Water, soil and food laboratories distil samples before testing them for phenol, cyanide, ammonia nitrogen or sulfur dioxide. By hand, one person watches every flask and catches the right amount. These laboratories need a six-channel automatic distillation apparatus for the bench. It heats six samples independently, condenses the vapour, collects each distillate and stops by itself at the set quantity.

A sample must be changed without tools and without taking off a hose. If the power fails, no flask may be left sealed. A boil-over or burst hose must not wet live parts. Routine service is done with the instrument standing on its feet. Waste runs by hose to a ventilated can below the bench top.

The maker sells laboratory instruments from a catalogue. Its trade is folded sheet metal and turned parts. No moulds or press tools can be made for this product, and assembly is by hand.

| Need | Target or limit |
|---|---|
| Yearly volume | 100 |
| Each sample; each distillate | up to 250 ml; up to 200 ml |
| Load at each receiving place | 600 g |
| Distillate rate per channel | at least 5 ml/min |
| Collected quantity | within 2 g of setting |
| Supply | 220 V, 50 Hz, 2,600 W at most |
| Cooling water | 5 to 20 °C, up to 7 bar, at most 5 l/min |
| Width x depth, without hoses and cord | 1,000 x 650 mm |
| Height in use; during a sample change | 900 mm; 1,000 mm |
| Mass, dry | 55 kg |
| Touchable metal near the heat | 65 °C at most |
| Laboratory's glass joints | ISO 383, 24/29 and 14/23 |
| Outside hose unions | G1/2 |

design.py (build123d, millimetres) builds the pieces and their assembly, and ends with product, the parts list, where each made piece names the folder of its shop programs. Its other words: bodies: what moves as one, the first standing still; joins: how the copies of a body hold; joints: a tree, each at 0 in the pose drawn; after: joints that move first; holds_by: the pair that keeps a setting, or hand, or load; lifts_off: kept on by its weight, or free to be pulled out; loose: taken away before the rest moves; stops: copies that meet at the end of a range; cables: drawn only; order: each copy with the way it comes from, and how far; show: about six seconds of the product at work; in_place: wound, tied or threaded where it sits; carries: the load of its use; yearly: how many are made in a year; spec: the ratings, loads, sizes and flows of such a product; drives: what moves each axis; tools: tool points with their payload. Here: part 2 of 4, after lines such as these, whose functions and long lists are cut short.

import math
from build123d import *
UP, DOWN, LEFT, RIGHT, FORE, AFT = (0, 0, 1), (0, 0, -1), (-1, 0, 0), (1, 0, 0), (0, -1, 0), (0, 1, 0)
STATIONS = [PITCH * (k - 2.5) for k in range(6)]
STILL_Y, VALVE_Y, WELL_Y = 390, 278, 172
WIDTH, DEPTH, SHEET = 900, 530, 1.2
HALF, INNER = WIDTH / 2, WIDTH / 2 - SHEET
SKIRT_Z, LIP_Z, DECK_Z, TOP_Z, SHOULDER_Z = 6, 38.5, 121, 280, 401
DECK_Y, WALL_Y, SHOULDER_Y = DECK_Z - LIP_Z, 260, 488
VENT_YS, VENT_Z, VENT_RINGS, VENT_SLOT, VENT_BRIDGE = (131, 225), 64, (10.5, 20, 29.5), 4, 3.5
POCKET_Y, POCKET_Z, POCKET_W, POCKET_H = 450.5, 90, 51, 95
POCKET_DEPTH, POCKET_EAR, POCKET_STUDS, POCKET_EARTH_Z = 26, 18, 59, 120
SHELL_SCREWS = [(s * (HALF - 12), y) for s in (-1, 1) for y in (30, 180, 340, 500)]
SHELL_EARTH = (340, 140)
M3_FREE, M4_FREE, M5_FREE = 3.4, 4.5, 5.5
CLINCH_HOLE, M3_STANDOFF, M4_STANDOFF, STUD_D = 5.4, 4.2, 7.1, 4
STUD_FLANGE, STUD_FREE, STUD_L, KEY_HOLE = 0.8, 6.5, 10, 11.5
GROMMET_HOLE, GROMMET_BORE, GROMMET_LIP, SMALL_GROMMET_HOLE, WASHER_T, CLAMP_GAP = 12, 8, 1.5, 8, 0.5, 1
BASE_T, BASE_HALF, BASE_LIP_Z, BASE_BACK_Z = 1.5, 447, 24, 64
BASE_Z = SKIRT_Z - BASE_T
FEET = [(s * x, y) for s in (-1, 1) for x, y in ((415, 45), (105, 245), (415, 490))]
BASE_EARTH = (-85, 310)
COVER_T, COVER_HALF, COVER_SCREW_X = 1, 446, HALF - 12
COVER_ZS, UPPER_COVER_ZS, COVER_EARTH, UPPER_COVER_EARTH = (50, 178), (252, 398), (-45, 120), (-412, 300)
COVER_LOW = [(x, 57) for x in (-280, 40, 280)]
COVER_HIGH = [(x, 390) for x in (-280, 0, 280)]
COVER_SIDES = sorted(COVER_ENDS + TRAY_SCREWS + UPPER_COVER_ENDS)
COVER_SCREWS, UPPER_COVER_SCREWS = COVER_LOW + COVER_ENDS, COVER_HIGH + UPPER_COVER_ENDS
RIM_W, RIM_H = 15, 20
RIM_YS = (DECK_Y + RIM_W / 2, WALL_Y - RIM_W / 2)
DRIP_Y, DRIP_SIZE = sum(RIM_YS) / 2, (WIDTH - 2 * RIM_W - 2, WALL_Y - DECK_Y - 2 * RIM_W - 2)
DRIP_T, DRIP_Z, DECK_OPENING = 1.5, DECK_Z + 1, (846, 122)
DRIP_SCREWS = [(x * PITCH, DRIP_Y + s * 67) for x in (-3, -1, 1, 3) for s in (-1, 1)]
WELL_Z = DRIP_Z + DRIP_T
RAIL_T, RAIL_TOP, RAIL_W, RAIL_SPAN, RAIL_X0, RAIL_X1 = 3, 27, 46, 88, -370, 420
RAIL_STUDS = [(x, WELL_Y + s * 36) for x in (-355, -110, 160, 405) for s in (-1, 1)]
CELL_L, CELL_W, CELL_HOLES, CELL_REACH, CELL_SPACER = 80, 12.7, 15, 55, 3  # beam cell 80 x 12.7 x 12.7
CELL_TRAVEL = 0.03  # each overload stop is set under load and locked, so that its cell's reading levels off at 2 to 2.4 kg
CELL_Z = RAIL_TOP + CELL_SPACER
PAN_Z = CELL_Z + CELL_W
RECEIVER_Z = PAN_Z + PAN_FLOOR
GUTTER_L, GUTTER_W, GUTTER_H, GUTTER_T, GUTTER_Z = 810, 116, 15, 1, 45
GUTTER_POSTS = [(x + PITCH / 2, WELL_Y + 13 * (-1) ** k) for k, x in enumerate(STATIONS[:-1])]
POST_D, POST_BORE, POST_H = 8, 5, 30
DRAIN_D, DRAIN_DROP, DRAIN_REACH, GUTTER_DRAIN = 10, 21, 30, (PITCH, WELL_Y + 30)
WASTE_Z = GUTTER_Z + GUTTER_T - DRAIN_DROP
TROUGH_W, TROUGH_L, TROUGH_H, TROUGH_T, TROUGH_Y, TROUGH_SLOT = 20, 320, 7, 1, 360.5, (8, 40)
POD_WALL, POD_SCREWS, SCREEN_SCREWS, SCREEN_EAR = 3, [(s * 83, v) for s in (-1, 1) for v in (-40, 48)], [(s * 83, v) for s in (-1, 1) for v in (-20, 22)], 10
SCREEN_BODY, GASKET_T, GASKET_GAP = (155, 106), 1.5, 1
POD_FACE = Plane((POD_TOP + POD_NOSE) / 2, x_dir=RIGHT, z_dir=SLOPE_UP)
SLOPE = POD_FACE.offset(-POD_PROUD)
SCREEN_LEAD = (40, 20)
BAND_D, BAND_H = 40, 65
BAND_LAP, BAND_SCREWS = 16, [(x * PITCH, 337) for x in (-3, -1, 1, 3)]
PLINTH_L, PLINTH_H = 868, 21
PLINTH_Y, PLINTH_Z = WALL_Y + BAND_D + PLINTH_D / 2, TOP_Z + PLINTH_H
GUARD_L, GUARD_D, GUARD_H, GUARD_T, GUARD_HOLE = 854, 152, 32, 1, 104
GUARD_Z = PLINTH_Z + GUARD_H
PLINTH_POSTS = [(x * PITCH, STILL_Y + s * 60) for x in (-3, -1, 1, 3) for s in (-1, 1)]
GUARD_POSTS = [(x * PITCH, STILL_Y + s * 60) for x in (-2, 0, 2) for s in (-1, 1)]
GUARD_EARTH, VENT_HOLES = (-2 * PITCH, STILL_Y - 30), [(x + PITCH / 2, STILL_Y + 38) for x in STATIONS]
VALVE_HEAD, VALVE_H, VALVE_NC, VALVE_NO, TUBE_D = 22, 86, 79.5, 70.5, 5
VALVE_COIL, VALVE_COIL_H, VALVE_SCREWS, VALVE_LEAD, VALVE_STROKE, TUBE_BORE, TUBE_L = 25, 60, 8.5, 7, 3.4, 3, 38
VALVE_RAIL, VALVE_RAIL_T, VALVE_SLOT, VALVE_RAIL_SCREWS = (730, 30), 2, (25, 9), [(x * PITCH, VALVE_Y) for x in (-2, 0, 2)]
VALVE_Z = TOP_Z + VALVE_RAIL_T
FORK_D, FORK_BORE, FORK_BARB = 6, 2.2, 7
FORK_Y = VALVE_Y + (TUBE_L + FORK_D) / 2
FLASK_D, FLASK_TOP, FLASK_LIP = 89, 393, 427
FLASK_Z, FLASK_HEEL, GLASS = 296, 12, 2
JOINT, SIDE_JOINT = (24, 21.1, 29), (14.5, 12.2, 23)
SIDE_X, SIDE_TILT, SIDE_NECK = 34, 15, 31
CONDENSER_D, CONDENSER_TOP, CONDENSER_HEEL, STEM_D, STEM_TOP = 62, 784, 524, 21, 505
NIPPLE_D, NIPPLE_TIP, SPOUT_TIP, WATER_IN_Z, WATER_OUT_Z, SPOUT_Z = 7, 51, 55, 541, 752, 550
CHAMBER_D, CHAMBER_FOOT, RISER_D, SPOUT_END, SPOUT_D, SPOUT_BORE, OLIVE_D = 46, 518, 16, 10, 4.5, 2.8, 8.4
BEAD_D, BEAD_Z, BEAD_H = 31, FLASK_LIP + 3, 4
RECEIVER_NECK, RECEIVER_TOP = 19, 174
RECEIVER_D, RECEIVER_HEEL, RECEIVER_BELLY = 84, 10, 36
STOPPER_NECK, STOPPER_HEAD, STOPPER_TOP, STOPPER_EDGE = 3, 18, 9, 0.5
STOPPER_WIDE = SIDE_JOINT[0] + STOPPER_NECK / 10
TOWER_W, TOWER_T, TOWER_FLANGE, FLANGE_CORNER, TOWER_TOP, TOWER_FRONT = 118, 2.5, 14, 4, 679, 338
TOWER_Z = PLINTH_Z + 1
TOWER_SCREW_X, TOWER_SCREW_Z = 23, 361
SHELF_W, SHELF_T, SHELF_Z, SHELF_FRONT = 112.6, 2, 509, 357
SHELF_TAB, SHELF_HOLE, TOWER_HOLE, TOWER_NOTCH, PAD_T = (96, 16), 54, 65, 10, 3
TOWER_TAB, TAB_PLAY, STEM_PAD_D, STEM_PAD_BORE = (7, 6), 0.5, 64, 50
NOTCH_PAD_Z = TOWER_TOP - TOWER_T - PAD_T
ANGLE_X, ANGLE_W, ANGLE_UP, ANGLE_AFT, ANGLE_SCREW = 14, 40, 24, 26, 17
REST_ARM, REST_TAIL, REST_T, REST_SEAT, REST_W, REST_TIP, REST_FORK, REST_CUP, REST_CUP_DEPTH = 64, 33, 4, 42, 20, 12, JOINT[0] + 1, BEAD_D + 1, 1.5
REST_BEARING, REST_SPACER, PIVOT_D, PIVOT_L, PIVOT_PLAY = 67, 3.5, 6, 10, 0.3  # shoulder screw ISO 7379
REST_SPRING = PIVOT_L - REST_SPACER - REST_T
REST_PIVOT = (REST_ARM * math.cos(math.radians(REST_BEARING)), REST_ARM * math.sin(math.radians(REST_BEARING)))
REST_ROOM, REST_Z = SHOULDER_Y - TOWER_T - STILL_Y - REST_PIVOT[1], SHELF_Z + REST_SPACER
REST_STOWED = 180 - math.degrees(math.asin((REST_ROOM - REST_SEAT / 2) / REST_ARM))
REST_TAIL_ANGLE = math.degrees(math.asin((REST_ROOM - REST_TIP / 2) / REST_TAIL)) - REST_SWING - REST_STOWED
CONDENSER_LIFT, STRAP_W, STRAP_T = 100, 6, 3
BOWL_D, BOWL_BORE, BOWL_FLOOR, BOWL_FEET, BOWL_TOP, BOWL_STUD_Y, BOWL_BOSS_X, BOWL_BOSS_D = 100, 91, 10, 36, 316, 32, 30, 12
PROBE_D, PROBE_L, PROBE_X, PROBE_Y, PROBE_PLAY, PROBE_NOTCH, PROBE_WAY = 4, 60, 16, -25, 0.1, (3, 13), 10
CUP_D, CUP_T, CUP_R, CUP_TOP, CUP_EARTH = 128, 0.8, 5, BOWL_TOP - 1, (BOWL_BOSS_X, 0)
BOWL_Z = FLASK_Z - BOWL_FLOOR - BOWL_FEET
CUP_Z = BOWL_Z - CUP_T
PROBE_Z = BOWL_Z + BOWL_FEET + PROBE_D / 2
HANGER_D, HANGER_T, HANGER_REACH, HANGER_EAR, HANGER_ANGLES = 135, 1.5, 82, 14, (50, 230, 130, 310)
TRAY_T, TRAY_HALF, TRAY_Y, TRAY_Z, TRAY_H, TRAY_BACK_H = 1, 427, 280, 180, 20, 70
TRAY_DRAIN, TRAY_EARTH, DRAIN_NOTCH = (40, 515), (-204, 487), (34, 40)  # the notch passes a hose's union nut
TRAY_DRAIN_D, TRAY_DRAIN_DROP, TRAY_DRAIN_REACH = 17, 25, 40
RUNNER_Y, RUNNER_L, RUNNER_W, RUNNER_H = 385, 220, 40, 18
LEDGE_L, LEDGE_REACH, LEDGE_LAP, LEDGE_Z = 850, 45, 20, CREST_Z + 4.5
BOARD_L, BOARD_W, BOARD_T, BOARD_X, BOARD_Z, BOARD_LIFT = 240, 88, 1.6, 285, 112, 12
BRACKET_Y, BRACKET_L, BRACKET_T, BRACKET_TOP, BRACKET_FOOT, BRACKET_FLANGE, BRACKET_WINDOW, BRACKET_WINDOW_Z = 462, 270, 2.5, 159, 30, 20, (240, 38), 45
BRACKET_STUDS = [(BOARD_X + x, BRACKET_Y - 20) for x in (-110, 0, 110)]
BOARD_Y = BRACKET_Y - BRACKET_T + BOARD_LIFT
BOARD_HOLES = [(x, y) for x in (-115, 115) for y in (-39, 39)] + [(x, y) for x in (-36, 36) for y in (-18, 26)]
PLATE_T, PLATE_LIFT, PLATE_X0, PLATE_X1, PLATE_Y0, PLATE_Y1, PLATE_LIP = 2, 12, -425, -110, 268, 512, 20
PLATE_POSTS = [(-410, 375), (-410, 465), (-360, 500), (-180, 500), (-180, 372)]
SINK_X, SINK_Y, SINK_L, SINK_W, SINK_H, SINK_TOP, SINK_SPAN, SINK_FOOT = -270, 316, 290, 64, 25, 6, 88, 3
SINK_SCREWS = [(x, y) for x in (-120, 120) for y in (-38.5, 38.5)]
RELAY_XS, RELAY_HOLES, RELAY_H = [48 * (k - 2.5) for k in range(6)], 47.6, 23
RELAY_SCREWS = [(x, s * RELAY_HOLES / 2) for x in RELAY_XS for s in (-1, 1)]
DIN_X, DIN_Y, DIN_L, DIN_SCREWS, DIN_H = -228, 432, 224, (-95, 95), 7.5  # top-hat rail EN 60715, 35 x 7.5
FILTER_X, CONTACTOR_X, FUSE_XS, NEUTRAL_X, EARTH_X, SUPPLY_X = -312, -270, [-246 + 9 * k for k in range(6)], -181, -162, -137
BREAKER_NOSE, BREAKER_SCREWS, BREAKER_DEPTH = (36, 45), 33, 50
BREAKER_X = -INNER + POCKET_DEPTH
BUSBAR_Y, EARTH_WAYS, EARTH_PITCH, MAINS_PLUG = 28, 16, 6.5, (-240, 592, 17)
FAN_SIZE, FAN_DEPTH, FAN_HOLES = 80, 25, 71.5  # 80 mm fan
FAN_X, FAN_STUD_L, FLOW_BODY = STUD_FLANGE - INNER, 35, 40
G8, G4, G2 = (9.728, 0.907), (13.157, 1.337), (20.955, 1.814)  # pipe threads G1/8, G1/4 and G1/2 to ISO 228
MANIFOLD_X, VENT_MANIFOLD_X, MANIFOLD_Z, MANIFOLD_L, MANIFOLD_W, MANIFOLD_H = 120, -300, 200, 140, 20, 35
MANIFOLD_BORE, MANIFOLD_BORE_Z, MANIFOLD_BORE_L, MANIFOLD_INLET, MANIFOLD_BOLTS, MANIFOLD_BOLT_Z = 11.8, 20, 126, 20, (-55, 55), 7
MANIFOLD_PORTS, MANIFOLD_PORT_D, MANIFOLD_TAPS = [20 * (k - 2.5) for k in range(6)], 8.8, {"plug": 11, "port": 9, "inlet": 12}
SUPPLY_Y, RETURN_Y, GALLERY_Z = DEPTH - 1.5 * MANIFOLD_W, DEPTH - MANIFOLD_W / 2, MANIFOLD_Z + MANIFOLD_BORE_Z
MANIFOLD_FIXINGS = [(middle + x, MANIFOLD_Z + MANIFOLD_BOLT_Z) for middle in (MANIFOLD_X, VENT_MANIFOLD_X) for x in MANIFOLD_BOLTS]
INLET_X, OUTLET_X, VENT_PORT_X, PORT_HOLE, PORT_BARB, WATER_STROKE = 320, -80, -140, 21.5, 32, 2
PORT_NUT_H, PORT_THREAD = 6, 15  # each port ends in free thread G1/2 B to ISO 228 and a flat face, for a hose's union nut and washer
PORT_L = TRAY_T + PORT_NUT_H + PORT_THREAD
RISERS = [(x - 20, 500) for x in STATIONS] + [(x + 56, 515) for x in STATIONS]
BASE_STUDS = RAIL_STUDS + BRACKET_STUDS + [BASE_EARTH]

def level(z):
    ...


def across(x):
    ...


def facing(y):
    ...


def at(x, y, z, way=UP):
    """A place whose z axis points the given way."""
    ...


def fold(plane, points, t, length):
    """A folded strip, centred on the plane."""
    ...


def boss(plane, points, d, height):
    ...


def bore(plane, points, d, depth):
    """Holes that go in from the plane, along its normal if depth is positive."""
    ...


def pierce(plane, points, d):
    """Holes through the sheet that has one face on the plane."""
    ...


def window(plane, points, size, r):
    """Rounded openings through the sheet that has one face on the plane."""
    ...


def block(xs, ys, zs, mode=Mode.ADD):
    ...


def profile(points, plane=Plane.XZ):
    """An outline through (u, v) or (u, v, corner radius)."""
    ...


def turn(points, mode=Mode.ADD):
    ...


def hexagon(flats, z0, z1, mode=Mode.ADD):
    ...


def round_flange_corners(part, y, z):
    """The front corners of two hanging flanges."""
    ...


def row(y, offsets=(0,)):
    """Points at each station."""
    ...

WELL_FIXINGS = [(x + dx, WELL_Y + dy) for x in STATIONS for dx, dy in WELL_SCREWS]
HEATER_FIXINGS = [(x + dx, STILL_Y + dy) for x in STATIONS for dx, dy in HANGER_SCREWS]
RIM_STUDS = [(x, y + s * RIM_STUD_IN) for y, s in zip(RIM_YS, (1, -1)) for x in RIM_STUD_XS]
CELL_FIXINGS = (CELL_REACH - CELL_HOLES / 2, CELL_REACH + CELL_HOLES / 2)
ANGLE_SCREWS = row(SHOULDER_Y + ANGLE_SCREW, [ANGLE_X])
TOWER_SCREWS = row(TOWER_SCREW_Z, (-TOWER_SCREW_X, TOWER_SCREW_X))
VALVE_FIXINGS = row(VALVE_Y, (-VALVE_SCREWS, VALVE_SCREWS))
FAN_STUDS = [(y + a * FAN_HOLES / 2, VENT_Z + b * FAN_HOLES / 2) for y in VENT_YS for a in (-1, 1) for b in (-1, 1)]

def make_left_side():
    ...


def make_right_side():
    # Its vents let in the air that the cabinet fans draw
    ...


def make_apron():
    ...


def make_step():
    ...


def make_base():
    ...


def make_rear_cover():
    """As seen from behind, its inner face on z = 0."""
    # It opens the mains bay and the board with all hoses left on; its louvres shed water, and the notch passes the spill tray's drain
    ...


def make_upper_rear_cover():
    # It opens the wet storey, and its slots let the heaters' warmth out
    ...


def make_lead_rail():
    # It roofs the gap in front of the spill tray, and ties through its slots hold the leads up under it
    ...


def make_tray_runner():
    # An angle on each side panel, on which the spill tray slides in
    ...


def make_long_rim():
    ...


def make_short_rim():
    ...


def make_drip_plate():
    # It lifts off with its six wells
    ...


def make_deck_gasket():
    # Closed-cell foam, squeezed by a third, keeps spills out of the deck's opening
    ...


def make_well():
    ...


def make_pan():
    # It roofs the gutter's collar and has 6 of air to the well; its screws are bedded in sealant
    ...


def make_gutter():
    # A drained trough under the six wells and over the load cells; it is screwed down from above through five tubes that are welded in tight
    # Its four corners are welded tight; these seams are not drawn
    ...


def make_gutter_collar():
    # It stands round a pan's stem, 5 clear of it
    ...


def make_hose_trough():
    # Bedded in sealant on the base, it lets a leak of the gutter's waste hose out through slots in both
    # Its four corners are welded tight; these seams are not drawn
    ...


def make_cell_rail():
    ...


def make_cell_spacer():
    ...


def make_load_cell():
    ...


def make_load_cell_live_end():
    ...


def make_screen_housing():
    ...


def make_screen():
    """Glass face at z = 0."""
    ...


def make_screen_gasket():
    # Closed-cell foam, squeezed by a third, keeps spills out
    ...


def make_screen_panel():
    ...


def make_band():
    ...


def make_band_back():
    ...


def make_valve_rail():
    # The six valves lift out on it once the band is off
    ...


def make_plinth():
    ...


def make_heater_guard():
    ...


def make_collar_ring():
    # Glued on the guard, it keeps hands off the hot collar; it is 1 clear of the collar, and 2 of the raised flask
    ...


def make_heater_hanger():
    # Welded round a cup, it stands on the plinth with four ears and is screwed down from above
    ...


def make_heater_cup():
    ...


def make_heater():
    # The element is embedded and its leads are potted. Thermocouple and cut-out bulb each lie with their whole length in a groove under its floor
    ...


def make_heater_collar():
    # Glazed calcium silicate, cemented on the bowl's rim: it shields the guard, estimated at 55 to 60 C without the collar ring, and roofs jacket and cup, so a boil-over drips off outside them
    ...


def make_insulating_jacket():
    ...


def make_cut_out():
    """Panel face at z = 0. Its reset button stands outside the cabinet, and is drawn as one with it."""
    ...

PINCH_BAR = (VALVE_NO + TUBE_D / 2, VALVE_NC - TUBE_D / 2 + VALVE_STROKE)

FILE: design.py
def make_pinch_valve():
    """At rest its spring pinches the upper tube; the coil pulls the bar down onto the lower one."""
    r = VALVE_HEAD / 2
    with BuildPart() as valve:
        turn([(0, 0), (VALVE_COIL / 2, 0), (VALVE_COIL / 2, VALVE_COIL_H), (r, VALVE_COIL_H), (r, VALVE_H, 0.8), (0, VALVE_H)])
        bore(facing(r), [(0, VALVE_NC), (0, VALVE_NO)], TUBE_D, VALVE_HEAD)
        for z in (VALVE_NC, VALVE_NO):
            block((0, r), (-r, r), (z - 0.8, z + 0.8), Mode.SUBTRACT)
        block((-7.1, 4.1), (-1.6, 1.6), (PINCH_BAR[0] - VALVE_STROKE, PINCH_BAR[1] + 1), Mode.SUBTRACT)
        block((-7.1, -3.9), (-1.6, 1.6), (50, PINCH_BAR[0]), Mode.SUBTRACT)
        bore(level(25 - VALVE_STROKE), [(0, 0)], 15.1, 30 + VALVE_STROKE)
        bore(level(0), [(-VALVE_SCREWS, 0), (VALVE_SCREWS, 0)], 3, 8)
    return valve.part


def make_valve_plunger():
    with BuildPart() as plunger:
        boss(level(25), [(0, 0)], 15, 30)
        block((-7, -4), (-1.5, 1.5), (50, PINCH_BAR[1]))
        block((-7, 4), (-1.5, 1.5), PINCH_BAR)
    return plunger.part


def make_tube_fork():
    """Two barbs point along -y into the valve's tubes, the upper one at z = 0; the distillate comes in from -x."""
    # At rest the condenser drains, and the flask breathes, through the lower tube: what boils off after the end point goes to waste
    r, low = FORK_D / 2, VALVE_NO - VALVE_NC
    with BuildPart() as fork:
        boss(level(low - r), [(0, 0)], FORK_D, FORK_D - low)
        boss(facing(0), [(0, 0), (0, low)], TUBE_BORE, r + FORK_BARB)
        boss(across(0), [(0, 0)], TUBE_BORE, -r - FORK_BARB)
        bore(level(low - 1.5), [(0, 0)], FORK_BORE + 1, 3 - low)
        bore(facing(0), [(0, 0), (0, low)], FORK_BORE, r + FORK_BARB)
        bore(across(0), [(0, 0)], FORK_BORE, -r - FORK_BARB)
    return fork.part


# ---------------------------------------------------------------- towers and glass

def make_tower():
    """The middle of its foot's rear edge is the origin. The flanges are welded together at the knee; these two seams are not drawn."""
    x, t, high, reach = TOWER_W / 2, TOWER_T, TOWER_TOP - TOWER_Z, TOWER_FRONT - SHOULDER_Y
    upright, still = high - TOWER_FLANGE - 0.5, STILL_Y - SHOULDER_Y
    with BuildPart() as tower:
        fold(across(0), [(reach, high), (0, high), (0, 0)], t, TOWER_W - 4 * t)
        fold(level(upright / 2), [(-x, -TOWER_FLANGE), (-x, 0), (x, 0), (x, -TOWER_FLANGE)], t, upright)
        fold(facing(reach / 2 - t), [(-x, high - TOWER_FLANGE), (-x, high), (x, high), (x, high - TOWER_FLANGE)], t, -reach - 2 * t)
        for s in (-1, 1):
            block((s * x, s * (x - t)), (-2 * t, 0), (high - TOWER_FLANGE, high - 2.5 * t))
            block((s * x, s * (x - t)), (-TOWER_FLANGE, TOWER_TAB[0] - TOWER_FLANGE), (-TOWER_TAB[1], 0))
        round_flange_corners(tower, reach, high - TOWER_FLANGE)
        # The condenser goes in from above: two notches let its spout and its lower nipple through
        pierce(level(high), [(0, still)], TOWER_HOLE)
        block((-TOWER_NOTCH / 2, TOWER_NOTCH / 2), (reach, still), (high - t, high), Mode.SUBTRACT)
        block((-NIPPLE_TIP - 1, 0), (still - TOWER_NOTCH / 2, still + TOWER_NOTCH / 2), (high - t, high), Mode.SUBTRACT)
        pierce(facing(0), [(s * TOWER_SCREW_X, TOWER_SCREW_Z - TOWER_Z) for s in (-1, 1)], M5_FREE)
    return tower.part


def make_tower_angle():
    # It ties the tower to the top of the shoulder
    with BuildPart() as angle:
        fold(across(0), [(ANGLE_AFT, 0), (0, 0), (0, ANGLE_UP)], TOWER_T, ANGLE_W)
        pierce(level(0), [(0, ANGLE_SCREW)], M5_FREE)
    return angle.part


def make_shelf():
    """The origin lies in its top, on the condenser's axis."""
    x, t, front, back = SHELF_W / 2, SHELF_T, SHELF_FRONT - STILL_Y, SHOULDER_Y - TOWER_T - STILL_Y
    with BuildPart() as shelf:
        fold(facing((front + back) / 2 - t), [(-x, -TOWER_FLANGE), (-x, 0), (x, 0), (x, -TOWER_FLANGE)], t, back - front - 2 * t)
        fold(across(0), [(front, 0), (back, 0), (back, -SHELF_TAB[1])], t, SHELF_TAB[0])
        round_flange_corners(shelf, front, -TOWER_FLANGE)
        pierce(level(0), [(0, 0)], SHELF_HOLE)
        pierce(level(0), [REST_PIVOT], 5.1)
    return shelf.part


def make_condenser_rest():
    # Pushed by its tail, its fork swings round the raised condenser's cone, whose bead then sits in the fork's cup while the flask is changed
    with BuildPart() as rest:
        with BuildSketch() as outline:
            SlotCenterPoint((REST_ARM / 2, 0), (0, 0), REST_W)
            with Locations((REST_ARM, 0)):
                Circle(REST_SEAT / 2)
            with PolarLocations(REST_TAIL / 2, 1, REST_TAIL_ANGLE):
                SlotCenterToCenter(REST_TAIL, REST_TIP)
            SlotArc(Edge.make_circle(REST_ARM, start_angle=0, end_angle=45), REST_FORK, mode=Mode.SUBTRACT)
            fillet(outline.vertices().filter_by(lambda v: v.X > REST_ARM / 2 and v.Y > REST_SEAT / 3), 1)
        extrude(amount=REST_T)
        bore(level(0), [(0, 0)], PIVOT_D + PIVOT_PLAY, REST_T)
        bore(level(REST_T), [(REST_ARM, 0)], REST_CUP, -REST_CUP_DEPTH)
    return rest.part


def make_notch_pad():
    # It keeps the glass off the metal, and is open between the tower's two notches
    with BuildPart() as pad:
        with BuildSketch():
            Circle(TOWER_HOLE / 2 + 12)
            Circle(CONDENSER_D / 2 + 0.5, mode=Mode.SUBTRACT)
            with Locations((TOWER_NOTCH / 2, TOWER_NOTCH / 2)):
                Rectangle(TOWER_HOLE, TOWER_HOLE, align=Align.MAX, mode=Mode.SUBTRACT)
        extrude(amount=PAD_T)
    return pad.part


def ring(outer, inner, height):
    with BuildPart() as part:
        with BuildSketch():
            Circle(outer / 2)
            Circle(inner / 2, mode=Mode.SUBTRACT)
        extrude(amount=height)
    return part.part


def make_stem_pad():
    # It lies on the shelf and laps the hole's edge; it catches the condenser's heel when no flask is in, 6.4 below its seat in the flask
    return ring(STEM_PAD_D, STEM_PAD_BORE, PAD_T)


def socket(joint, length, lip):
    """A ground socket with its mouth at z = 0: the glass, and the room in it."""
    wide, narrow, taper = joint[0] / 2, joint[1] / 2, joint[2]
    with BuildPart() as glass:
        turn([(0, -length), (narrow + 1.5, -length), (narrow + 1.5, -taper), (wide + 1.5, -3), (lip / 2, -3, 1), (lip / 2, 0, 1), (0, 0)])
    with BuildPart() as room:
        turn([(0, -length - 4), (narrow, -length - 4), (narrow, -taper), (wide, 0), (0, 0)])
    return glass.part, room.part


SIDE_MOUTH = Pos(SIDE_X, 0, FLASK_TOP - FLASK_Z) * Rot(0, SIDE_TILT, 0) * Pos(0, 0, SIDE_NECK)


def make_flask():
    r, high = FLASK_D / 2, FLASK_TOP - FLASK_Z
    necks = [(Pos(0, 0, FLASK_LIP - FLASK_Z), socket(JOINT, FLASK_LIP - FLASK_TOP + 1, 30.5)), (SIDE_MOUTH, socket(SIDE_JOINT, SIDE_NECK + 3, 19.5))]
    with BuildPart() as flask:
        turn([(0, 0), (r, 0, FLASK_HEEL), (r, high, 2.5), (0, high)])
        for place, (glass, _) in necks:
            add(place * glass)
        turn([(0, GLASS), (r - GLASS, GLASS, FLASK_HEEL - GLASS), (r - GLASS, high - GLASS, 1), (0, high - GLASS)], Mode.SUBTRACT)
        for place, (_, room) in necks:
            add(place * room, mode=Mode.SUBTRACT)
    return flask.part


def make_stopper():
    # Its cone runs on above the mouth, so it draws home in a wide socket too. Its knurled head is low enough to pass under the shelf; it goes out with the flask
    wide, narrow, taper, head = STOPPER_WIDE / 2, SIDE_JOINT[1] / 2, SIDE_JOINT[2], STOPPER_HEAD / 2
    with BuildPart() as stopper:
        turn([(0, -taper), (narrow, -taper), (wide, STOPPER_NECK), (head - STOPPER_EDGE, STOPPER_NECK), (head, STOPPER_NECK + STOPPER_EDGE), (head, STOPPER_TOP), (0, STOPPER_TOP)])
    return stopper.part


def make_condenser():
    """The origin is the top of its ground cone."""
    r, c, top, heel, stem, spout = CONDENSER_D / 2, CHAMBER_D / 2, *(z - FLASK_LIP for z in (CONDENSER_TOP, CONDENSER_HEEL, STEM_TOP, SPOUT_Z))
    wide, narrow, taper, riser, gutter = JOINT[0] / 2, JOINT[1] / 2, JOINT[2], RISER_D / 2, spout - 1
    inlet, outlet, bead, foot = across(0), [(0, WATER_OUT_Z - FLASK_LIP)], BEAD_Z - FLASK_LIP, CHAMBER_FOOT - FLASK_LIP
    with BuildPart() as condenser:
        turn([(0, -taper), (narrow, -taper), (wide, 0), (wide, bead), (BEAD_D / 2, bead, 1), (BEAD_D / 2, bead + BEAD_H - 1, 1), (STEM_D / 2, bead + BEAD_H),
              (STEM_D / 2, stem, 10), (r, heel, 8), (r, top - 8, 9), (10, top, 30), (0, top)])
        # Water jacket round a domed chamber with a vapour riser and a gutter
        turn([(riser + 1.5, stem + 3), (r - GLASS, heel + 1, 6), (r - GLASS, top - 9.5, 7), (10, top - GLASS, 28), (0, top - GLASS), (0, top - 12), (c, top - 12, 14),
              (c, gutter - 1.5), (riser + 1.5, gutter - 1.5)], Mode.SUBTRACT)
        # The chamber's wall runs on down to the heel; the evacuated room in it keeps the cooling water off the riser
        turn([(c - 1.5, foot), (c, foot), (c, gutter), (c - 1.5, gutter)])
        boss(facing(-c + 1), [(0, spout)], NIPPLE_D, SPOUT_TIP - SPOUT_END - c + 1)
        boss(facing(-SPOUT_TIP), [(0, spout)], SPOUT_D, -SPOUT_END)
        boss(inlet.offset(1 - r), [(0, WATER_IN_Z - FLASK_LIP)], NIPPLE_D, r - 1 - NIPPLE_TIP)
        boss(inlet.offset(r - 1), outlet, NIPPLE_D, NIPPLE_TIP - r + 1)
        with Locations(*[at(s * (NIPPLE_TIP - 4), 0, z - FLASK_LIP, RIGHT) for s, z in ((-1, WATER_IN_Z), (1, WATER_OUT_Z))]):
            Sphere(OLIVE_D / 2, arc_size1=-45, arc_size2=45)
        turn([(0, -taper), (riser, -taper), (riser, top - 40), (riser + 1.5, top - 40), (riser + 1.5, gutter), (c - 1.5, gutter), (c - 1.5, top - 13.5, 12.5), (0, top - 13.5)], Mode.SUBTRACT)
        bore(facing(-SPOUT_TIP), [(0, spout)], SPOUT_BORE, c - 4 - SPOUT_TIP)
        bore(inlet.offset(-NIPPLE_TIP), [(0, WATER_IN_Z - FLASK_LIP)], 4.5, NIPPLE_TIP - c - 2)
        bore(inlet.offset(NIPPLE_TIP), outlet, 4.5, c + 2 - NIPPLE_TIP)
    return condenser.part


def make_receiver():
    r, neck, top, wall = RECEIVER_D / 2, RECEIVER_NECK / 2, RECEIVER_TOP - RECEIVER_Z, 1.5
    with BuildPart() as receiver:
        turn([(0, 0), (r, 0, RECEIVER_HEEL), (r, RECEIVER_BELLY, 15), (13, top - 37, 30), (neck, top - 20), (neck, top), (neck - wall, top), (neck - wall, top - 20),
              (13 - wall, top - 37.5, 31), (r - wall, RECEIVER_BELLY - 0.5, 14), (r - wall, wall, RECEIVER_HEEL - wall), (0, wall)])
    return receiver.part


# ---------------------------------------------------------------- electrics

def make_controller_board():
    with BuildPart() as board:
        with BuildSketch():
            Rectangle(BOARD_L, BOARD_W)
        extrude(amount=BOARD_T)
        pierce(level(0), BOARD_HOLES, 3.2)
    return board.part


def make_board_bracket():
    # The board's plugs face the rear cover, and their leads go forward through the window
    x, t, top = BRACKET_L / 2, BRACKET_T, BRACKET_TOP - SKIRT_Z
    with BuildPart() as bracket:
        fold(across(0), [(0, top), (0, 0), (-BRACKET_FOOT, 0)], t, BRACKET_L - 4 * t)
        fold(level(top / 2 + t), [(-x, -BRACKET_FLANGE), (-x, 0), (x, 0), (x, -BRACKET_FLANGE)], t, top - 2 * t)
        for s in (-1, 1):
            block((s * x, s * (x - t)), (-BRACKET_FLANGE, -2.5 * t), (0, 2 * t))
        window(facing(0), [(0, BRACKET_WINDOW_Z - SKIRT_Z)], BRACKET_WINDOW, 4)
        pierce(facing(0), [(u, BOARD_Z - SKIRT_Z - v) for u, v in BOARD_HOLES], M3_STANDOFF)
        pierce(level(0), [(u - BOARD_X, y - BRACKET_Y) for u, y in BRACKET_STUDS], M5_FREE)
    return bracket.part


PLATE_NUTS = [(SINK_X + x, SINK_Y + y) for x, y in SINK_SCREWS] + [(DIN_X + x, DIN_Y) for x in DIN_SCREWS]


def make_electrical_plate():
    with BuildPart() as plate:
        fold(facing((PLATE_Y0 + PLATE_Y1) / 2), [(PLATE_X0, 0), (PLATE_X1 - PLATE_T, 0), (PLATE_X1 - PLATE_T, PLATE_LIP)], PLATE_T, PLATE_Y1 - PLATE_Y0)
        pierce(level(0), PLATE_POSTS, M5_FREE)
        pierce(level(0), PLATE_NUTS, CLINCH_HOLE)
    return plate.part


def sink_outline():
    """Half a bridge of fins on two feet, and its mirror image."""
    y, under = SINK_W / 2, SINK_H - SINK_TOP
    half = [(y, SINK_H), (y, SINK_FOOT), (SINK_SPAN / 2, SINK_FOOT), (SINK_SPAN / 2, 0), (y - SINK_FOOT, 0), (y - SINK_FOOT, under)]
    for fin in (17, 6):
        half += [(fin + 1.25, under), (fin + 1, 3), (fin - 1, 3), (fin - 1.25, under)]
    return half + [(-u, v) for u, v in reversed(half)]


def make_heat_sink():
    with BuildPart() as sink:
        extrude(profile(sink_outline(), Plane.YZ), amount=SINK_L / 2, both=True)
        bore(level(SINK_H), RELAY_SCREWS, 4, -SINK_TOP)
        bore(level(0), SINK_SCREWS, M4_FREE, SINK_FOOT)
    return sink.part


def make_solid_state_relay():
    with BuildPart() as relay:
        block((-22.5, 22.5), (-29, 29), (0, RELAY_H))
        for s in (-1, 1):
            block((-5.5, 5.5), (s * 18.5, s * 29), (3, RELAY_H), Mode.SUBTRACT)
        bore(level(0), [(0, -RELAY_HOLES / 2), (0, RELAY_HOLES / 2)], M4_FREE, 3)
        boss(level(RELAY_H), [(a * 14, b * 22) for a in (-1, 1) for b in (-1, 1)], 8, 3)
    return relay.part


def make_din_rail():
    half = [(13.5, 0), (13.5, DIN_H - 1), (17.5, DIN_H - 1), (17.5, DIN_H), (12.5, DIN_H), (12.5, 1)]
    with BuildPart() as rail:
        extrude(profile(half + [(-u, v) for u, v in reversed(half)], Plane.YZ), amount=DIN_L / 2, both=True)
        pierce(level(0), [(x, 0) for x in DIN_SCREWS], M5_FREE)
    return rail.part


def rail_unit(width, length, shoulder, height):
    """A housing whose clip grips both lips of a top-hat rail. Its insulated terminals are not drawn, so leads end on the housing."""
    half = [(17.5, DIN_H), (17.5, DIN_H - 1), (17, DIN_H - 1), (17.5, 3), (length / 2, 3), (length / 2, shoulder), (length / 4, shoulder), (length / 4, height)]
    with BuildPart() as unit:
        extrude(profile(half + [(-u, v) for u, v in reversed(half)], Plane.YZ), amount=width / 2, both=True)
    return unit.part


def make_fuse_terminal():
    with BuildPart() as fuse:
        add(rail_unit(8.2, 72, 40, 56))
        bore(level(40), [(0, BUSBAR_Y)], 3, -8)
    return fuse.part


def make_busbar():
    with BuildPart() as busbar:
        block((FUSE_XS[0] - 4, FUSE_XS[-1] + 4), (-3, 3), (0, 5))
        boss(level(0), [(x, 0) for x in FUSE_XS], 3, -7)
    return busbar.part


def make_mains_plug():
    """The cord enters at the origin; the pins point along +z."""
    with BuildPart() as plug:
        turn([(0, 0), (7, 0), (9, 16), (MAINS_PLUG[2], 28, 3), (MAINS_PLUG[2], 46), (0, 46)])
        with Locations((0, 0, 55)), PolarLocations(9.5, 3):
            Box(8, 1.8, 18)
    return plug.part


def make_breaker():
    """Panel face at z = 0, terminals toward +z."""
    x, y = BREAKER_NOSE[0] / 2, BREAKER_NOSE[1] / 2
    with BuildPart() as breaker:
        block((-x, x), (-40, 40), (0, BREAKER_DEPTH))
        block((-x, x), (-y, y), (-5, 0))
        block((-10.2, 10.2), (-9, 9), (-5, 5), Mode.SUBTRACT)
        bore(level(0), [(0, -BREAKER_SCREWS), (0, BREAKER_SCREWS)], 3, 8)
        boss(level(BREAKER_DEPTH), [(a * 9, b * 28) for a in (-1, 1) for b in (-1, 1)], 7, 5)
    return breaker.part


def make_breaker_toggle():
    with BuildPart() as toggle:
        boss(across(-10.2), [(0, 0)], 12, 20.4)
        block((-10, 10), (-2, 2), (-16, 0))
    return toggle.part


def fan_frame(d, depth, hub, holes):
    """A ring with two flanges, four struts and the motor's stator at z = 0."""
    with BuildPart() as frame:
        for z in (0, depth - 4):
            with BuildSketch(level(z)):
                RectangleRounded(d, d, 4)
            extrude(amount=4)
        throat = d - 4
        boss(level(0), [(0, 0)], throat + 3, depth)
        boss(level(0), holes, 8, depth)
        bore(level(0), [(0, 0)], throat, depth)
        with Locations((0, 0, 1.5)):
            Box(throat + 1, 4, 3)
            Box(4, throat + 1, 3)
        boss(level(0), [(0, 0)], hub, 3)
        boss(level(0), [(0, 0)], hub - 6, depth - 6)
        bore(level(3), [(0, 0)], 4, depth)
        bore(level(0), holes, M4_FREE, depth)
    return frame.part


def fan_rotor(d, depth, hub, blades):
    with BuildPart() as rotor:
        with PolarLocations(d / 4, blades):
            with Locations(Location((0, 0, depth / 2 + 1), (50, 0, 0))):
                Box(d / 2, depth * 0.8, 1.2)
        Cylinder(d / 2, 4 * depth, mode=Mode.INTERSECT)
        boss(level(4), [(0, 0)], hub, depth - 6)
        bore(level(0), [(0, 0)], hub - 5, depth - 5)
        boss(level(3), [(0, 0)], 3.95, depth - 7)
    return rotor.part


# ---------------------------------------------------------------- water circuit

def make_manifold():
    end = across(MANIFOLD_L / 2)
    with BuildPart() as manifold:
        Box(MANIFOLD_L, MANIFOLD_W, MANIFOLD_H, align=(Align.CENTER, Align.CENTER, Align.MIN))
        bore(end, [(0, MANIFOLD_BORE_Z)], MANIFOLD_BORE, -MANIFOLD_BORE_L)
        bore(end, [(0, MANIFOLD_BORE_Z)], G4[0], -MANIFOLD_TAPS["plug"])
        bore(level(MANIFOLD_H), [(x, 0) for x in MANIFOLD_PORTS], MANIFOLD_PORT_D, MANIFOLD_BORE_Z - MANIFOLD_H)
        bore(level(MANIFOLD_H), [(x, 0) for x in MANIFOLD_PORTS], G8[0], -MANIFOLD_TAPS["port"])
        bore(level(0), [(MANIFOLD_INLET, 0)], MANIFOLD_BORE, MANIFOLD_BORE_Z - 2)
        bore(level(0), [(MANIFOLD_INLET, 0)], G4[0], MANIFOLD_TAPS["inlet"])
        bore(facing(MANIFOLD_W / 2), [(x, MANIFOLD_BOLT_Z) for x in MANIFOLD_BOLTS], M4_FREE, MANIFOLD_W)
    return manifold.part


def hose_tail(thread, length, flats, barb, body=0):
    """Thread below z = 0, hexagon, then a body and the barb."""
    neck = 5 + body
    with BuildPart() as tail:
        turn([(0, -length), (thread / 2, -length), (thread / 2, neck), (barb / 2, neck), (barb / 2, neck + 9), (barb / 2 - 0.4, neck + 10.5), (barb / 2, neck + 10.5),
              (barb / 2 - 0.4, neck + 16), (0, neck + 16)])
        hexagon(flats, 0, 5)
        if body:
            boss(level(5), [(0, 0)], flats + 4, body)
        bore(level(-length), [(0, 0)], barb - 2, length + neck + 16)
    return tail.part


def make_water_port():
    """A bulkhead fitting: its flange on z = 0, the thread for the hose outside, the barb inside."""
    with BuildPart() as port:
        turn([(4, -30), (5, -30), (5, -12), (G2[0] / 2, -12), (G2[0] / 2, 5 + PORT_THREAD), (4, 5 + PORT_THREAD)])
        hexagon(24, 0, 5)
        bore(level(0), [(0, 0)], 8, 5)
    return port.part


def tray_fitting(reach, body):
    """Its flange lies inside the wall at y = 0 and its thread points aft; reach in front of the wall, a barb points along -x."""
    with BuildPart() as fitting:
        with BuildSketch(facing(0)):
            RegularPolygon(12, 6, major_radius=False)
        extrude(amount=3)
        boss(facing(0), [(0, 0)], G2[0], -PORT_L)
        boss(facing(0), [(0, 0)], body, reach + body / 2)
        boss(across(0), [(-reach, 0)], 10, -PORT_BARB)
        bore(facing(PORT_L), [(0, 0)], 8, PORT_L + reach + 5)
        bore(across(0), [(-reach, 0)], 7, -PORT_BARB)
    return fitting.part


def make_elbow_port():
    return tray_fitting(DEPTH - RETURN_Y, 16)


def make_water_valve():
    """Its coil stands on top. Strainer, diaphragm and spring are not drawn."""
    y = SUPPLY_Y - DEPTH
    with BuildPart() as valve:
        add(tray_fitting(-y, 24))
        block((-13, 13), (y - 13, y + 13), (10, 42))
        bore(level(0), [(0, y)], 8.1, 30 + WATER_STROKE)
    return valve.part


def make_water_plunger():
    with BuildPart() as plunger:
        boss(level(4), [(0, SUPPLY_Y - DEPTH)], 8, 26)
    return plunger.part


def make_drain_elbow(d=DRAIN_D, drop=DRAIN_DROP, reach=DRAIN_REACH):
    """Its mouth at z = 0 is welded in flush with a floor; its other end points aft."""
    with BuildPart() as elbow:
        with BuildLine(Plane.YZ):
            FilletPolyline((0, 0), (0, -drop), (reach, -drop), radius=d)
        with BuildSketch():
            Circle(d / 2)
            Circle(d / 2 - 1, mode=Mode.SUBTRACT)
        sweep()
    return elbow.part


def make_tray_drain():
    """A wider elbow that ends in free thread for a hose's union nut."""
    with BuildPart() as drain:
        add(make_drain_elbow(TRAY_DRAIN_D, TRAY_DRAIN_DROP, TRAY_DRAIN_REACH))
        with BuildSketch(facing(TRAY_DRAIN_REACH)):
            with Locations((0, -TRAY_DRAIN_DROP)):
                Circle(G2[0] / 2)
                Circle(TRAY_DRAIN_D / 2 - 0.5, mode=Mode.SUBTRACT)
        extrude(amount=PORT_NUT_H + PORT_THREAD)
    return drain.part


def make_coolant_sensor():
    with BuildPart() as sensor:
        turn([(0, -20), (2, -20), (2, -8), (G4[0] / 2, -8), (G4[0] / 2, 0), (4, 0), (4, 9), (0, 9)])
        hexagon(17, 0, 4)
    return sensor.part


def make_pipe_plug():
    with BuildPart() as plug:
        boss(level(0), [(0, 0)], G4[0], -8)
        hexagon(17, 0, 4)
    return plug.part


# ---------------------------------------------------------------- standard parts

def screw(d, length, head, high, crown=0.0):
    """A screw whose head bears on z = 0; crown rounds the head."""
    with BuildPart() as part:
        turn([(0, -length), (d / 2, -length), (d / 2, 0), (head / 2, 0), (head / 2, high, crown or 0.3), (0, high)])
        hexagon(d * 0.62, high * 0.45, high, Mode.SUBTRACT)
    return part.part


def countersunk_screw(d, length):
    with BuildPart() as part:
        turn([(0, -length), (d / 2, -length), (d / 2, -0.62 * d), (1.12 * d, 0), (0, 0)])
        hexagon(d * 0.62, -1.8, 0, Mode.SUBTRACT)
    return part.part


def pin(d, length):
    with BuildPart() as part:
        boss(level(0), [(0, 0)], d, length)
    return part.part


def nut(d, flats, high):
    with BuildPart() as part:
        hexagon(flats, 0, high)
        bore(level(0), [(0, 0)], d, high)
    return part.part


def crowned_nut(flats, high, crown, z0, z1, d=4):
    """A nut with a round part from z0 to z1: a flange, or the collar of a nylon insert."""
    with BuildPart() as part:
        hexagon(flats, 0, high)
        boss(level(z0), [(0, 0)], crown, z1 - z0)
        bore(level(0), [(0, 0)], d, max(high, z1))
    return part.part


def weld_stud(length):
    return sleeve([(0, 0), (2.75, 0), (2.75, STUD_FLANGE), (2, STUD_FLANGE), (2, length), (0, length)])


def sleeve(points):
    with BuildPart() as part:
        turn(points)
    return part.part


def make_rest_pivot():
    """A shoulder screw whose shoulder bears on z = 0."""
    with BuildPart() as pivot:
        turn([(0, -9.5), (2.5, -9.5), (2.5, 0), (PIVOT_D / 2, 0), (PIVOT_D / 2, PIVOT_L), (5, PIVOT_L), (5, PIVOT_L + 4.5, 0.5), (0, PIVOT_L + 4.5)])
        hexagon(3, PIVOT_L + 2, PIVOT_L + 4.5, Mode.SUBTRACT)
    return pivot.part


def grommet_for(inside, hole, t):
    lip = hole / 2 + GROMMET_LIP
    return sleeve([(inside / 2, 1.5), (lip, 1.5), (lip, 0), (hole / 2, 0), (hole / 2, -t), (lip, -t), (lip, -t - 1.5), (inside / 2, -t - 1.5)])


def make_gland():
    with BuildPart() as gland:
        turn([(0, -8), (8, -8), (8, 3.5), (7.6, 3.5), (7.6, 5.5), (10.6, 5.5), (10.6, 19), (7.6, 25), (0, 25)])
        hexagon(19, 0, 3.5)
        bore(level(-8), [(0, 0)], 9, 33)
    return gland.part


# ---------------------------------------------------------------- places

SCREEN_AT = POD_FACE.offset(-POD_WALL - GASKET_GAP).location
POCKET_AT = at(BREAKER_X, POCKET_Y, POCKET_Z, RIGHT)
TOGGLE_THROW = 50
FLIP = Rot(180, 0, 0)
BOARD_AT = at(BOARD_X, BOARD_Y, BOARD_Z, AFT)
MANIFOLDS = [Pos(MANIFOLD_X, SUPPLY_Y, MANIFOLD_Z), Pos(MANIFOLD_X, RETURN_Y, MANIFOLD_Z) * Rot(0, 0, 180), Pos(VENT_MANIFOLD_X, RETURN_Y, MANIFOLD_Z)]  # supply, return, vent
DECK_UNDER, TOP_UNDER = DECK_Z - SHEET, TOP_Z - SHEET


def stations(y, z):
    return [Pos(x, y, z) for x in STATIONS]


def on_floor(points, z, way=UP):
    return [at(x, y, z, way) for x, y in points]


def on_wall(points, y, way):
    return [at(x, y, z, way) for x, z in points]


def on_side(points, x):
    return [at(x, y, z, RIGHT) for y, z in points]


EARTH_STUDS = [at(-INNER, *SHELL_EARTH, RIGHT), at(BREAKER_X - POCKET_DEPTH / 2, POCKET_Y + POCKET_W / 2 + SHEET, POCKET_EARTH_Z, AFT), *on_wall([COVER_EARTH, UPPER_COVER_EARTH], DEPTH, FORE)]
HOT_STUDS = [at(*TRAY_EARTH, TRAY_Z, DOWN), at(*GUARD_EARTH, GUARD_Z - GUARD_T, DOWN), *on_floor(row(STILL_Y + CUP_EARTH[1], CUP_EARTH[:1]), CUP_Z, DOWN)]
EARTH_SEATS = [at(*BASE_EARTH, SKIRT_Z)] + [p * Pos(0, 0, STUD_FLANGE) for p in EARTH_STUDS + HOT_STUDS]
HEATER_STUDS = [(x, STILL_Y + s * BOWL_STUD_Y) for x in STATIONS for s in (-1, 1)]
REST_PIVOTS = row(STILL_Y + REST_PIVOT[1], REST_PIVOT[:1])
MANIFOLD_TAILS = [p * Pos(x, 0, MANIFOLD_H) for p in MANIFOLDS for x in MANIFOLD_PORTS]
REDUCER_AT, FLOW_METER_AT, VENT_TAIL_AT = (p * at(MANIFOLD_L / 2, 0, MANIFOLD_BORE_Z, RIGHT) for p in MANIFOLDS)

UNDER_MANIFOLDS = [p * at(MANIFOLD_INLET, 0, 0, DOWN) for p in MANIFOLDS]
MANIFOLD_SEATS = on_wall(MANIFOLD_FIXINGS[:2], DEPTH - 2 * MANIFOLD_W, FORE) + on_wall(MANIFOLD_FIXINGS[2:], DEPTH - MANIFOLD_W, FORE)
INLET_AT, OUTLET_AT, VENT_PORT_AT = Pos(INLET_X, DEPTH, GALLERY_Z), Pos(OUTLET_X, DEPTH, GALLERY_Z) * Rot(0, 180, 0), Pos(VENT_PORT_X, DEPTH, GALLERY_Z)
WASTE_PORT_AT = at(GUTTER_DRAIN[0], DEPTH, WASTE_Z, AFT)
# The tips of the barbs, in pairs that a hose joins: cooling water in, cooling water out, vent, gutter
BARBS = [INLET_AT * at(-PORT_BARB, SUPPLY_Y - DEPTH, 0, LEFT), REDUCER_AT * Pos(0, 0, FLOW_BODY + 21),
         OUTLET_AT * at(-PORT_BARB, RETURN_Y - DEPTH, 0, LEFT), FLOW_METER_AT * Pos(0, 0, FLOW_BODY + 21),
         VENT_PORT_AT * at(-PORT_BARB, RETURN_Y - DEPTH, 0, LEFT), VENT_TAIL_AT * Pos(0, 0, 21),
         at(GUTTER_DRAIN[0], GUTTER_DRAIN[1] + DRAIN_REACH, WASTE_Z, AFT), WASTE_PORT_AT * FLIP * Pos(0, 0, 30)]

if __name__ == "__main__":
    m3x6, m3x10 = screw(3, 6, 5.6, 2.4, 1.3), screw(3, 10, 5.6, 2.4, 1.3)
    m4x8, m4x10 = (screw(4, length, 7.6, 2.2, 1.8) for length in (8, 10))
    m4_nut, flange_nut, lock_nut = nut(4, 7, 3.2), crowned_nut(7, 4.65, 10, 0, 1), crowned_nut(7, 3.2, 6.6, 3.2, 5)
    m4_stud, short_stud, long_stud, wave_washer = pin(4, 12), weld_stud(STUD_L), weld_stud(FAN_STUD_L), ring(9, 4.3, WASHER_T)
    clinch_nut = sleeve([(2, -0.9), (2.7, -0.9), (2.7, 0), (3.95, 0), (3.95, 2), (2, 2)])
    grommet, small_grommet = grommet_for(GROMMET_BORE, GROMMET_HOLE, SHEET), grommet_for(TUBE_D, SMALL_GROMMET_HOLE, GUARD_T)
    long_rim, short_rim, well, pan, spacer = make_long_rim(), make_short_rim(), make_well(), make_pan(), make_cell_spacer()
    cell, live_end, valve, plunger = make_load_cell(), make_load_cell_live_end(), make_pinch_valve(), make_valve_plunger()
    cup, hanger, heater, jacket = make_heater_cup(), make_heater_hanger(), make_heater(), make_insulating_jacket()
    heater_collar, probe, cut_out, fork = make_heater_collar(), pin(PROBE_D, PROBE_L), make_cut_out(), make_tube_fork()
    tower, angle, shelf, notch_pad, stem_pad = make_tower(), make_tower_angle(), make_shelf(), make_notch_pad(), make_stem_pad()
    flask, stopper, condenser, receiver = make_flask(), make_stopper(), make_condenser(), make_receiver()
    rest, pivot, runner, collar, elbow = make_condenser_rest(), make_rest_pivot(), make_tray_runner(), make_gutter_collar(), make_drain_elbow()
    relay, fuse, manifold, elbow_port = make_solid_state_relay(), make_fuse_terminal(), make_manifold(), make_elbow_port()
    fan = fan_frame(FAN_SIZE, FAN_DEPTH, 32, [(y - VENT_YS[0], z - VENT_Z) for y, z in FAN_STUDS[:4]])
    fan_wheel, toothed_washer = fan_rotor(FAN_SIZE - 6, FAN_DEPTH, 32, 7), ring(8, 4.3, WASHER_T)
    small_tail, vent_tail, inline_unit = hose_tail(G8[0], 7, 13, 6), hose_tail(G8[0], 7, 13, 4.5), hose_tail(G4[0], 9, 15, 10, FLOW_BODY)
    foot, cell_screw, pan_screw = sleeve([(0, -BASE_Z), (15, -BASE_Z), (15, 0), (4, 0), (4, 10), (0, 10)]), screw(5, 16, 8.5, 5), countersunk_screw(4, 30)
    small_clamp, large_clamp = ring(9.2, 6, 5), ring(15.4, 10, 7)  # each is drawn with the end of its hose in it
    pinch_tube, strap = ring(TUBE_D, TUBE_BORE, TUBE_L), ring(CONDENSER_D + 2 * STRAP_T, CONDENSER_D, STRAP_W)

    assembly = Compound(children=[
        Pos(0, 0, 0) * make_base(),  # Base-1
        Pos(-HALF, 0, 0) * make_left_side(),  # Left side-1
        Pos(HALF, 0, 0) * make_right_side(),  # Right side-1
        Pos(0, 0, 0) * make_apron(),  # Apron-1
        Pos(0, 0, 0) * make_step(),  # Step-1
        Pos(0, WALL_Y + SHEET, LEDGE_Z) * make_lead_rail(),  # Lead rail-1
        at(0, DEPTH, 0, AFT) * Rot(0, 0, 180) * make_rear_cover(),  # Rear cover-1
        at(0, DEPTH + COVER_T, 0, FORE) * make_upper_rear_cover(),  # Upper rear cover-1
        *[Pos(s * INNER, RUNNER_Y, TRAY_Z) * Rot(0, 0, 90 + s * 90) * runner for s in (-1, 1)],  # Tray runner
        *[p * foot for p in on_floor(FEET, BASE_Z)],  # Foot
        *[p * nut(8, 13, 6.8) for p in on_floor(FEET, SKIRT_Z)],  # Foot nut
        *[p * clinch_nut for p in on_floor(SHELL_SCREWS, SKIRT_Z + SHEET)],  # Skirt clinch nut
        *[p * m4x8 for p in on_floor(SHELL_SCREWS, BASE_Z, DOWN)],  # Cabinet screw
        *[p * clinch_nut for p in on_wall(COVER_LOW, DEPTH - BASE_T, FORE) + on_wall(COVER_HIGH + COVER_SIDES, DEPTH - SHEET, FORE)],  # Cover clinch nut
        *[p * m4x8 for p in on_wall(COVER_SCREWS + UPPER_COVER_SCREWS, DEPTH + COVER_T, AFT)],  # Cover screw
        *[p * m4_stud for p in on_floor(BASE_STUDS, BASE_Z)],  # Base stud
        *[p * grommet for p in on_floor(RISERS, SHOULDER_Z) + [SLOPE.location * Pos(SCREEN_LEAD)]],  # Grommet

        *[Pos(0, y, DECK_Z + RIM_H / 2) * Rot(0, 0, a) * long_rim for y, a in zip(RIM_YS, (0, 180))],  # Long rim
        *[Pos(s * (WIDTH - RIM_W) / 2, sum(RIM_YS) / 2, DECK_Z + RIM_H / 2) * Rot(0, 0, s * 90) * short_rim for s in (-1, 1)],  # Short rim
        *[p * short_stud for p in on_floor(RIM_STUDS, DECK_Z, DOWN)],  # Rim stud
        *[p * flange_nut for p in on_floor(RIM_STUDS, DECK_UNDER, DOWN)],  # Rim nut
        Pos(0, DRIP_Y, DECK_Z) * make_deck_gasket(),  # Deck gasket-1
        Pos(0, DRIP_Y, DRIP_Z) * make_drip_plate(),  # Drip plate-1
        *[p * clinch_nut for p in on_floor(DRIP_SCREWS, DECK_UNDER, DOWN)],  # Deck clinch nut
        *[p * m4x8 for p in on_floor(DRIP_SCREWS, WELL_Z)],  # Drip plate screw
        *[p * well for p in stations(WELL_Y, WELL_Z)],  # Well
        *[p * m3x10 for p in on_floor(WELL_FIXINGS, DRIP_Z, DOWN)],  # Well screw
        Pos(0, WELL_Y, SKIRT_Z) * make_cell_rail(),  # Cell rail-1
        *[p * flange_nut for p in on_floor(RAIL_STUDS, SKIRT_Z + RAIL_T)],  # Rail nut
        *[p * spacer for p in on_floor(row(WELL_Y, [CELL_REACH]), RAIL_TOP)],  # Cell spacer
        *[p * cell for p in stations(WELL_Y, CELL_Z)],  # Load cell
        *[p * live_end for p in stations(WELL_Y, CELL_Z)],  # Load cell live end
        *[p * cell_screw for p in on_floor(row(WELL_Y, CELL_FIXINGS), RAIL_TOP - RAIL_T, DOWN)],  # Cell screw
        *[p * pin(4, -12) for p in on_floor(row(WELL_Y), CELL_Z - CELL_TRAVEL - 12, DOWN)],  # Overload stop
        *[p * m4_nut for p in on_floor(row(WELL_Y), RAIL_TOP - RAIL_T, DOWN)],  # Stop nut
        Pos(0, WELL_Y, GUTTER_Z) * make_gutter(),  # Gutter-1
        *[p * collar for p in stations(WELL_Y, GUTTER_Z + GUTTER_T)],  # Gutter collar
        *[p * ring(POST_D, POST_BORE, POST_H) for p in on_floor(GUTTER_POSTS, RAIL_TOP)],  # Gutter weld bush
        *[p * screw(4, 35, 7, 4) for p in on_floor(GUTTER_POSTS, RAIL_TOP + POST_H)],  # Gutter screw
        Pos(*GUTTER_DRAIN, GUTTER_Z + GUTTER_T) * elbow,  # Drain elbow-1
        Pos(GUTTER_DRAIN[0], TROUGH_Y, SKIRT_Z) * make_hose_trough(),  # Hose trough-1
        *[p * pan for p in stations(WELL_Y, PAN_Z)],  # Pan
        *[p * pan_screw for p in on_floor(row(WELL_Y, (-CELL_HOLES / 2, CELL_HOLES / 2)), RECEIVER_Z - 0.2)],  # Pan screw
        *[p * receiver for p in stations(WELL_Y, RECEIVER_Z)],  # Receiver

        Pos(0, 0, 0) * make_screen_housing(),  # Screen housing-1
        POD_FACE.offset(-POD_WALL - GASKET_T).location * make_screen_gasket(),  # Screen gasket-1
        SCREEN_AT * make_screen(),  # Screen-1
        SCREEN_AT * make_screen_panel(),  # Screen panel-1
        *[POD_FACE.location * Pos(x, v, -SCREEN_EAR) * FLIP * ring(4, 3, -4) for x, v in SCREEN_SCREWS],  # Screen insert
        *[POD_FACE.location * Pos(x, v, -SCREEN_EAR - 1) * FLIP * m3x6 for x, v in SCREEN_SCREWS],  # Screen screw
        *[SLOPE.location * Pos(x, v) * FLIP * ring(5, 4, -6) for x, v in POD_SCREWS],  # Housing insert
        *[SLOPE.location * Pos(x, v, -SHEET) * FLIP * m4x8 for x, v in POD_SCREWS],  # Housing screw

        Pos(0, WALL_Y + BAND_D / 2, TOP_Z + BAND_H) * make_band(),  # Band-1
        at(0, WALL_Y + BAND_D, TOP_Z, FORE) * make_band_back(),  # Band back-1
        *[p * clinch_nut for p in on_wall(BAND_SCREWS, WALL_Y + BAND_D - 2 * SHEET, FORE)],  # Band clinch nut
        *[p * m4x8 for p in on_wall(BAND_SCREWS, WALL_Y + BAND_D, AFT)],  # Band screw
        Pos(0, PLINTH_Y, PLINTH_Z) * make_plinth(),  # Plinth-1
        *[p * ring(M4_STANDOFF, 4, PLINTH_H) for p in on_floor(PLINTH_POSTS, PLINTH_Z, DOWN)],  # Plinth standoff
        *[p * m4x8 for p in on_floor(PLINTH_POSTS, TOP_UNDER, DOWN)],  # Plinth screw
        Pos(0, STILL_Y, GUARD_Z) * make_heater_guard(),  # Heater guard-1
        *[p * ring(8, 4, GUARD_H - GUARD_T) for p in on_floor(GUARD_POSTS, PLINTH_Z)],  # Guard weld bush
        *[p * m4x8 for p in on_floor(GUARD_POSTS, GUARD_Z)],  # Guard screw
        *[p * small_grommet for p in on_floor(VENT_HOLES, GUARD_Z)],  # Vent grommet
        *[p * make_collar_ring() for p in stations(STILL_Y, GUARD_Z)],  # Collar ring
        Pos(0, VALVE_Y, TOP_Z) * make_valve_rail(),  # Valve rail-1
        *[p * clinch_nut for p in on_floor(VALVE_RAIL_SCREWS, TOP_UNDER, DOWN)],  # Valve rail clinch nut
        *[p * m4x8 for p in on_floor(VALVE_RAIL_SCREWS, VALVE_Z)],  # Valve rail screw
        *[p * valve for p in stations(VALVE_Y, VALVE_Z)],  # Pinch valve
        *[p * plunger for p in stations(VALVE_Y, VALVE_Z)],  # Valve plunger
        *[p * m3x6 for p in on_floor(VALVE_FIXINGS, TOP_Z, DOWN)],  # Valve screw
        *[p * pinch_tube for p in on_wall(row(VALVE_Z + VALVE_NC), VALVE_Y + TUBE_L / 2, FORE)],  # Outlet tube
        *[p * pinch_tube for p in on_wall(row(VALVE_Z + VALVE_NO), VALVE_Y + TUBE_L / 2, FORE)],  # Vent tube
        *[p * fork for p in stations(FORK_Y, VALVE_Z + VALVE_NC)],  # Tube fork

        *[p * cup for p in stations(STILL_Y, CUP_Z)],  # Heater cup
        *[p * hanger for p in stations(STILL_Y, PLINTH_Z)],  # Heater hanger
        *[p * clinch_nut for p in on_floor(HEATER_FIXINGS, PLINTH_Z - SHEET, DOWN)],  # Hanger clinch nut
        *[p * m4x8 for p in on_floor(HEATER_FIXINGS, PLINTH_Z + HANGER_T)],  # Hanger screw
        *[p * jacket for p in stations(STILL_Y, BOWL_Z)],  # Insulating jacket
        *[p * heater for p in stations(STILL_Y, BOWL_Z)],  # Heater
        *[p * heater_collar for p in stations(STILL_Y, BOWL_TOP)],  # Heater collar
        *[p * probe for p in on_wall(row(PROBE_Z, [-PROBE_X]), STILL_Y + PROBE_Y, AFT)],  # Thermocouple
        *[p * probe for p in on_wall(row(PROBE_Z, [PROBE_X]), STILL_Y + PROBE_Y, AFT)],  # Cut-out bulb
        *[p * wave_washer for p in on_floor(HEATER_STUDS, CUP_Z, DOWN)],  # Heater washer
        *[p * m4_nut for p in on_floor(HEATER_STUDS, CUP_Z - WASHER_T, DOWN)],  # Heater nut

        *[p * tower for p in stations(SHOULDER_Y, TOWER_Z)],  # Tower
        *[p * angle for p in on_floor(row(SHOULDER_Y, [ANGLE_X]), SHOULDER_Z)],  # Tower angle
        *[p * clinch_nut for p in on_floor(ANGLE_SCREWS, SHOULDER_Z - SHEET, DOWN)],  # Angle clinch nut
        *[p * m4x8 for p in on_floor(ANGLE_SCREWS, SHOULDER_Z + TOWER_T)],  # Angle screw
        *[p * shelf for p in stations(STILL_Y, SHELF_Z)],  # Shelf
        *[p * notch_pad for p in stations(STILL_Y, NOTCH_PAD_Z)],  # Notch pad
        *[p * stem_pad for p in stations(STILL_Y, SHELF_Z)],  # Stem pad
        *[p * Rot(0, 0, REST_STOWED) * rest for p in on_floor(REST_PIVOTS, REST_Z)],  # Condenser rest
        *[p * ring(16, PIVOT_D + 0.2, REST_SPACER) for p in on_floor(REST_PIVOTS, SHELF_Z)],  # Rest spacer
        *[p * ring(9.5, 6.4, REST_SPRING) for p in on_floor(REST_PIVOTS, REST_Z + REST_T)],  # Rest wave spring
        *[p * pivot for p in on_floor(REST_PIVOTS, SHELF_Z)],  # Rest pivot
        *[p * crowned_nut(8, 4.7, 7.5, 4.7, 6.2, 5) for p in on_floor(REST_PIVOTS, SHELF_Z - SHELF_T, DOWN)],  # Rest nut
        *[p * clinch_nut for p in on_wall(TOWER_SCREWS, SHOULDER_Y + SHEET, AFT)],  # Tower clinch nut
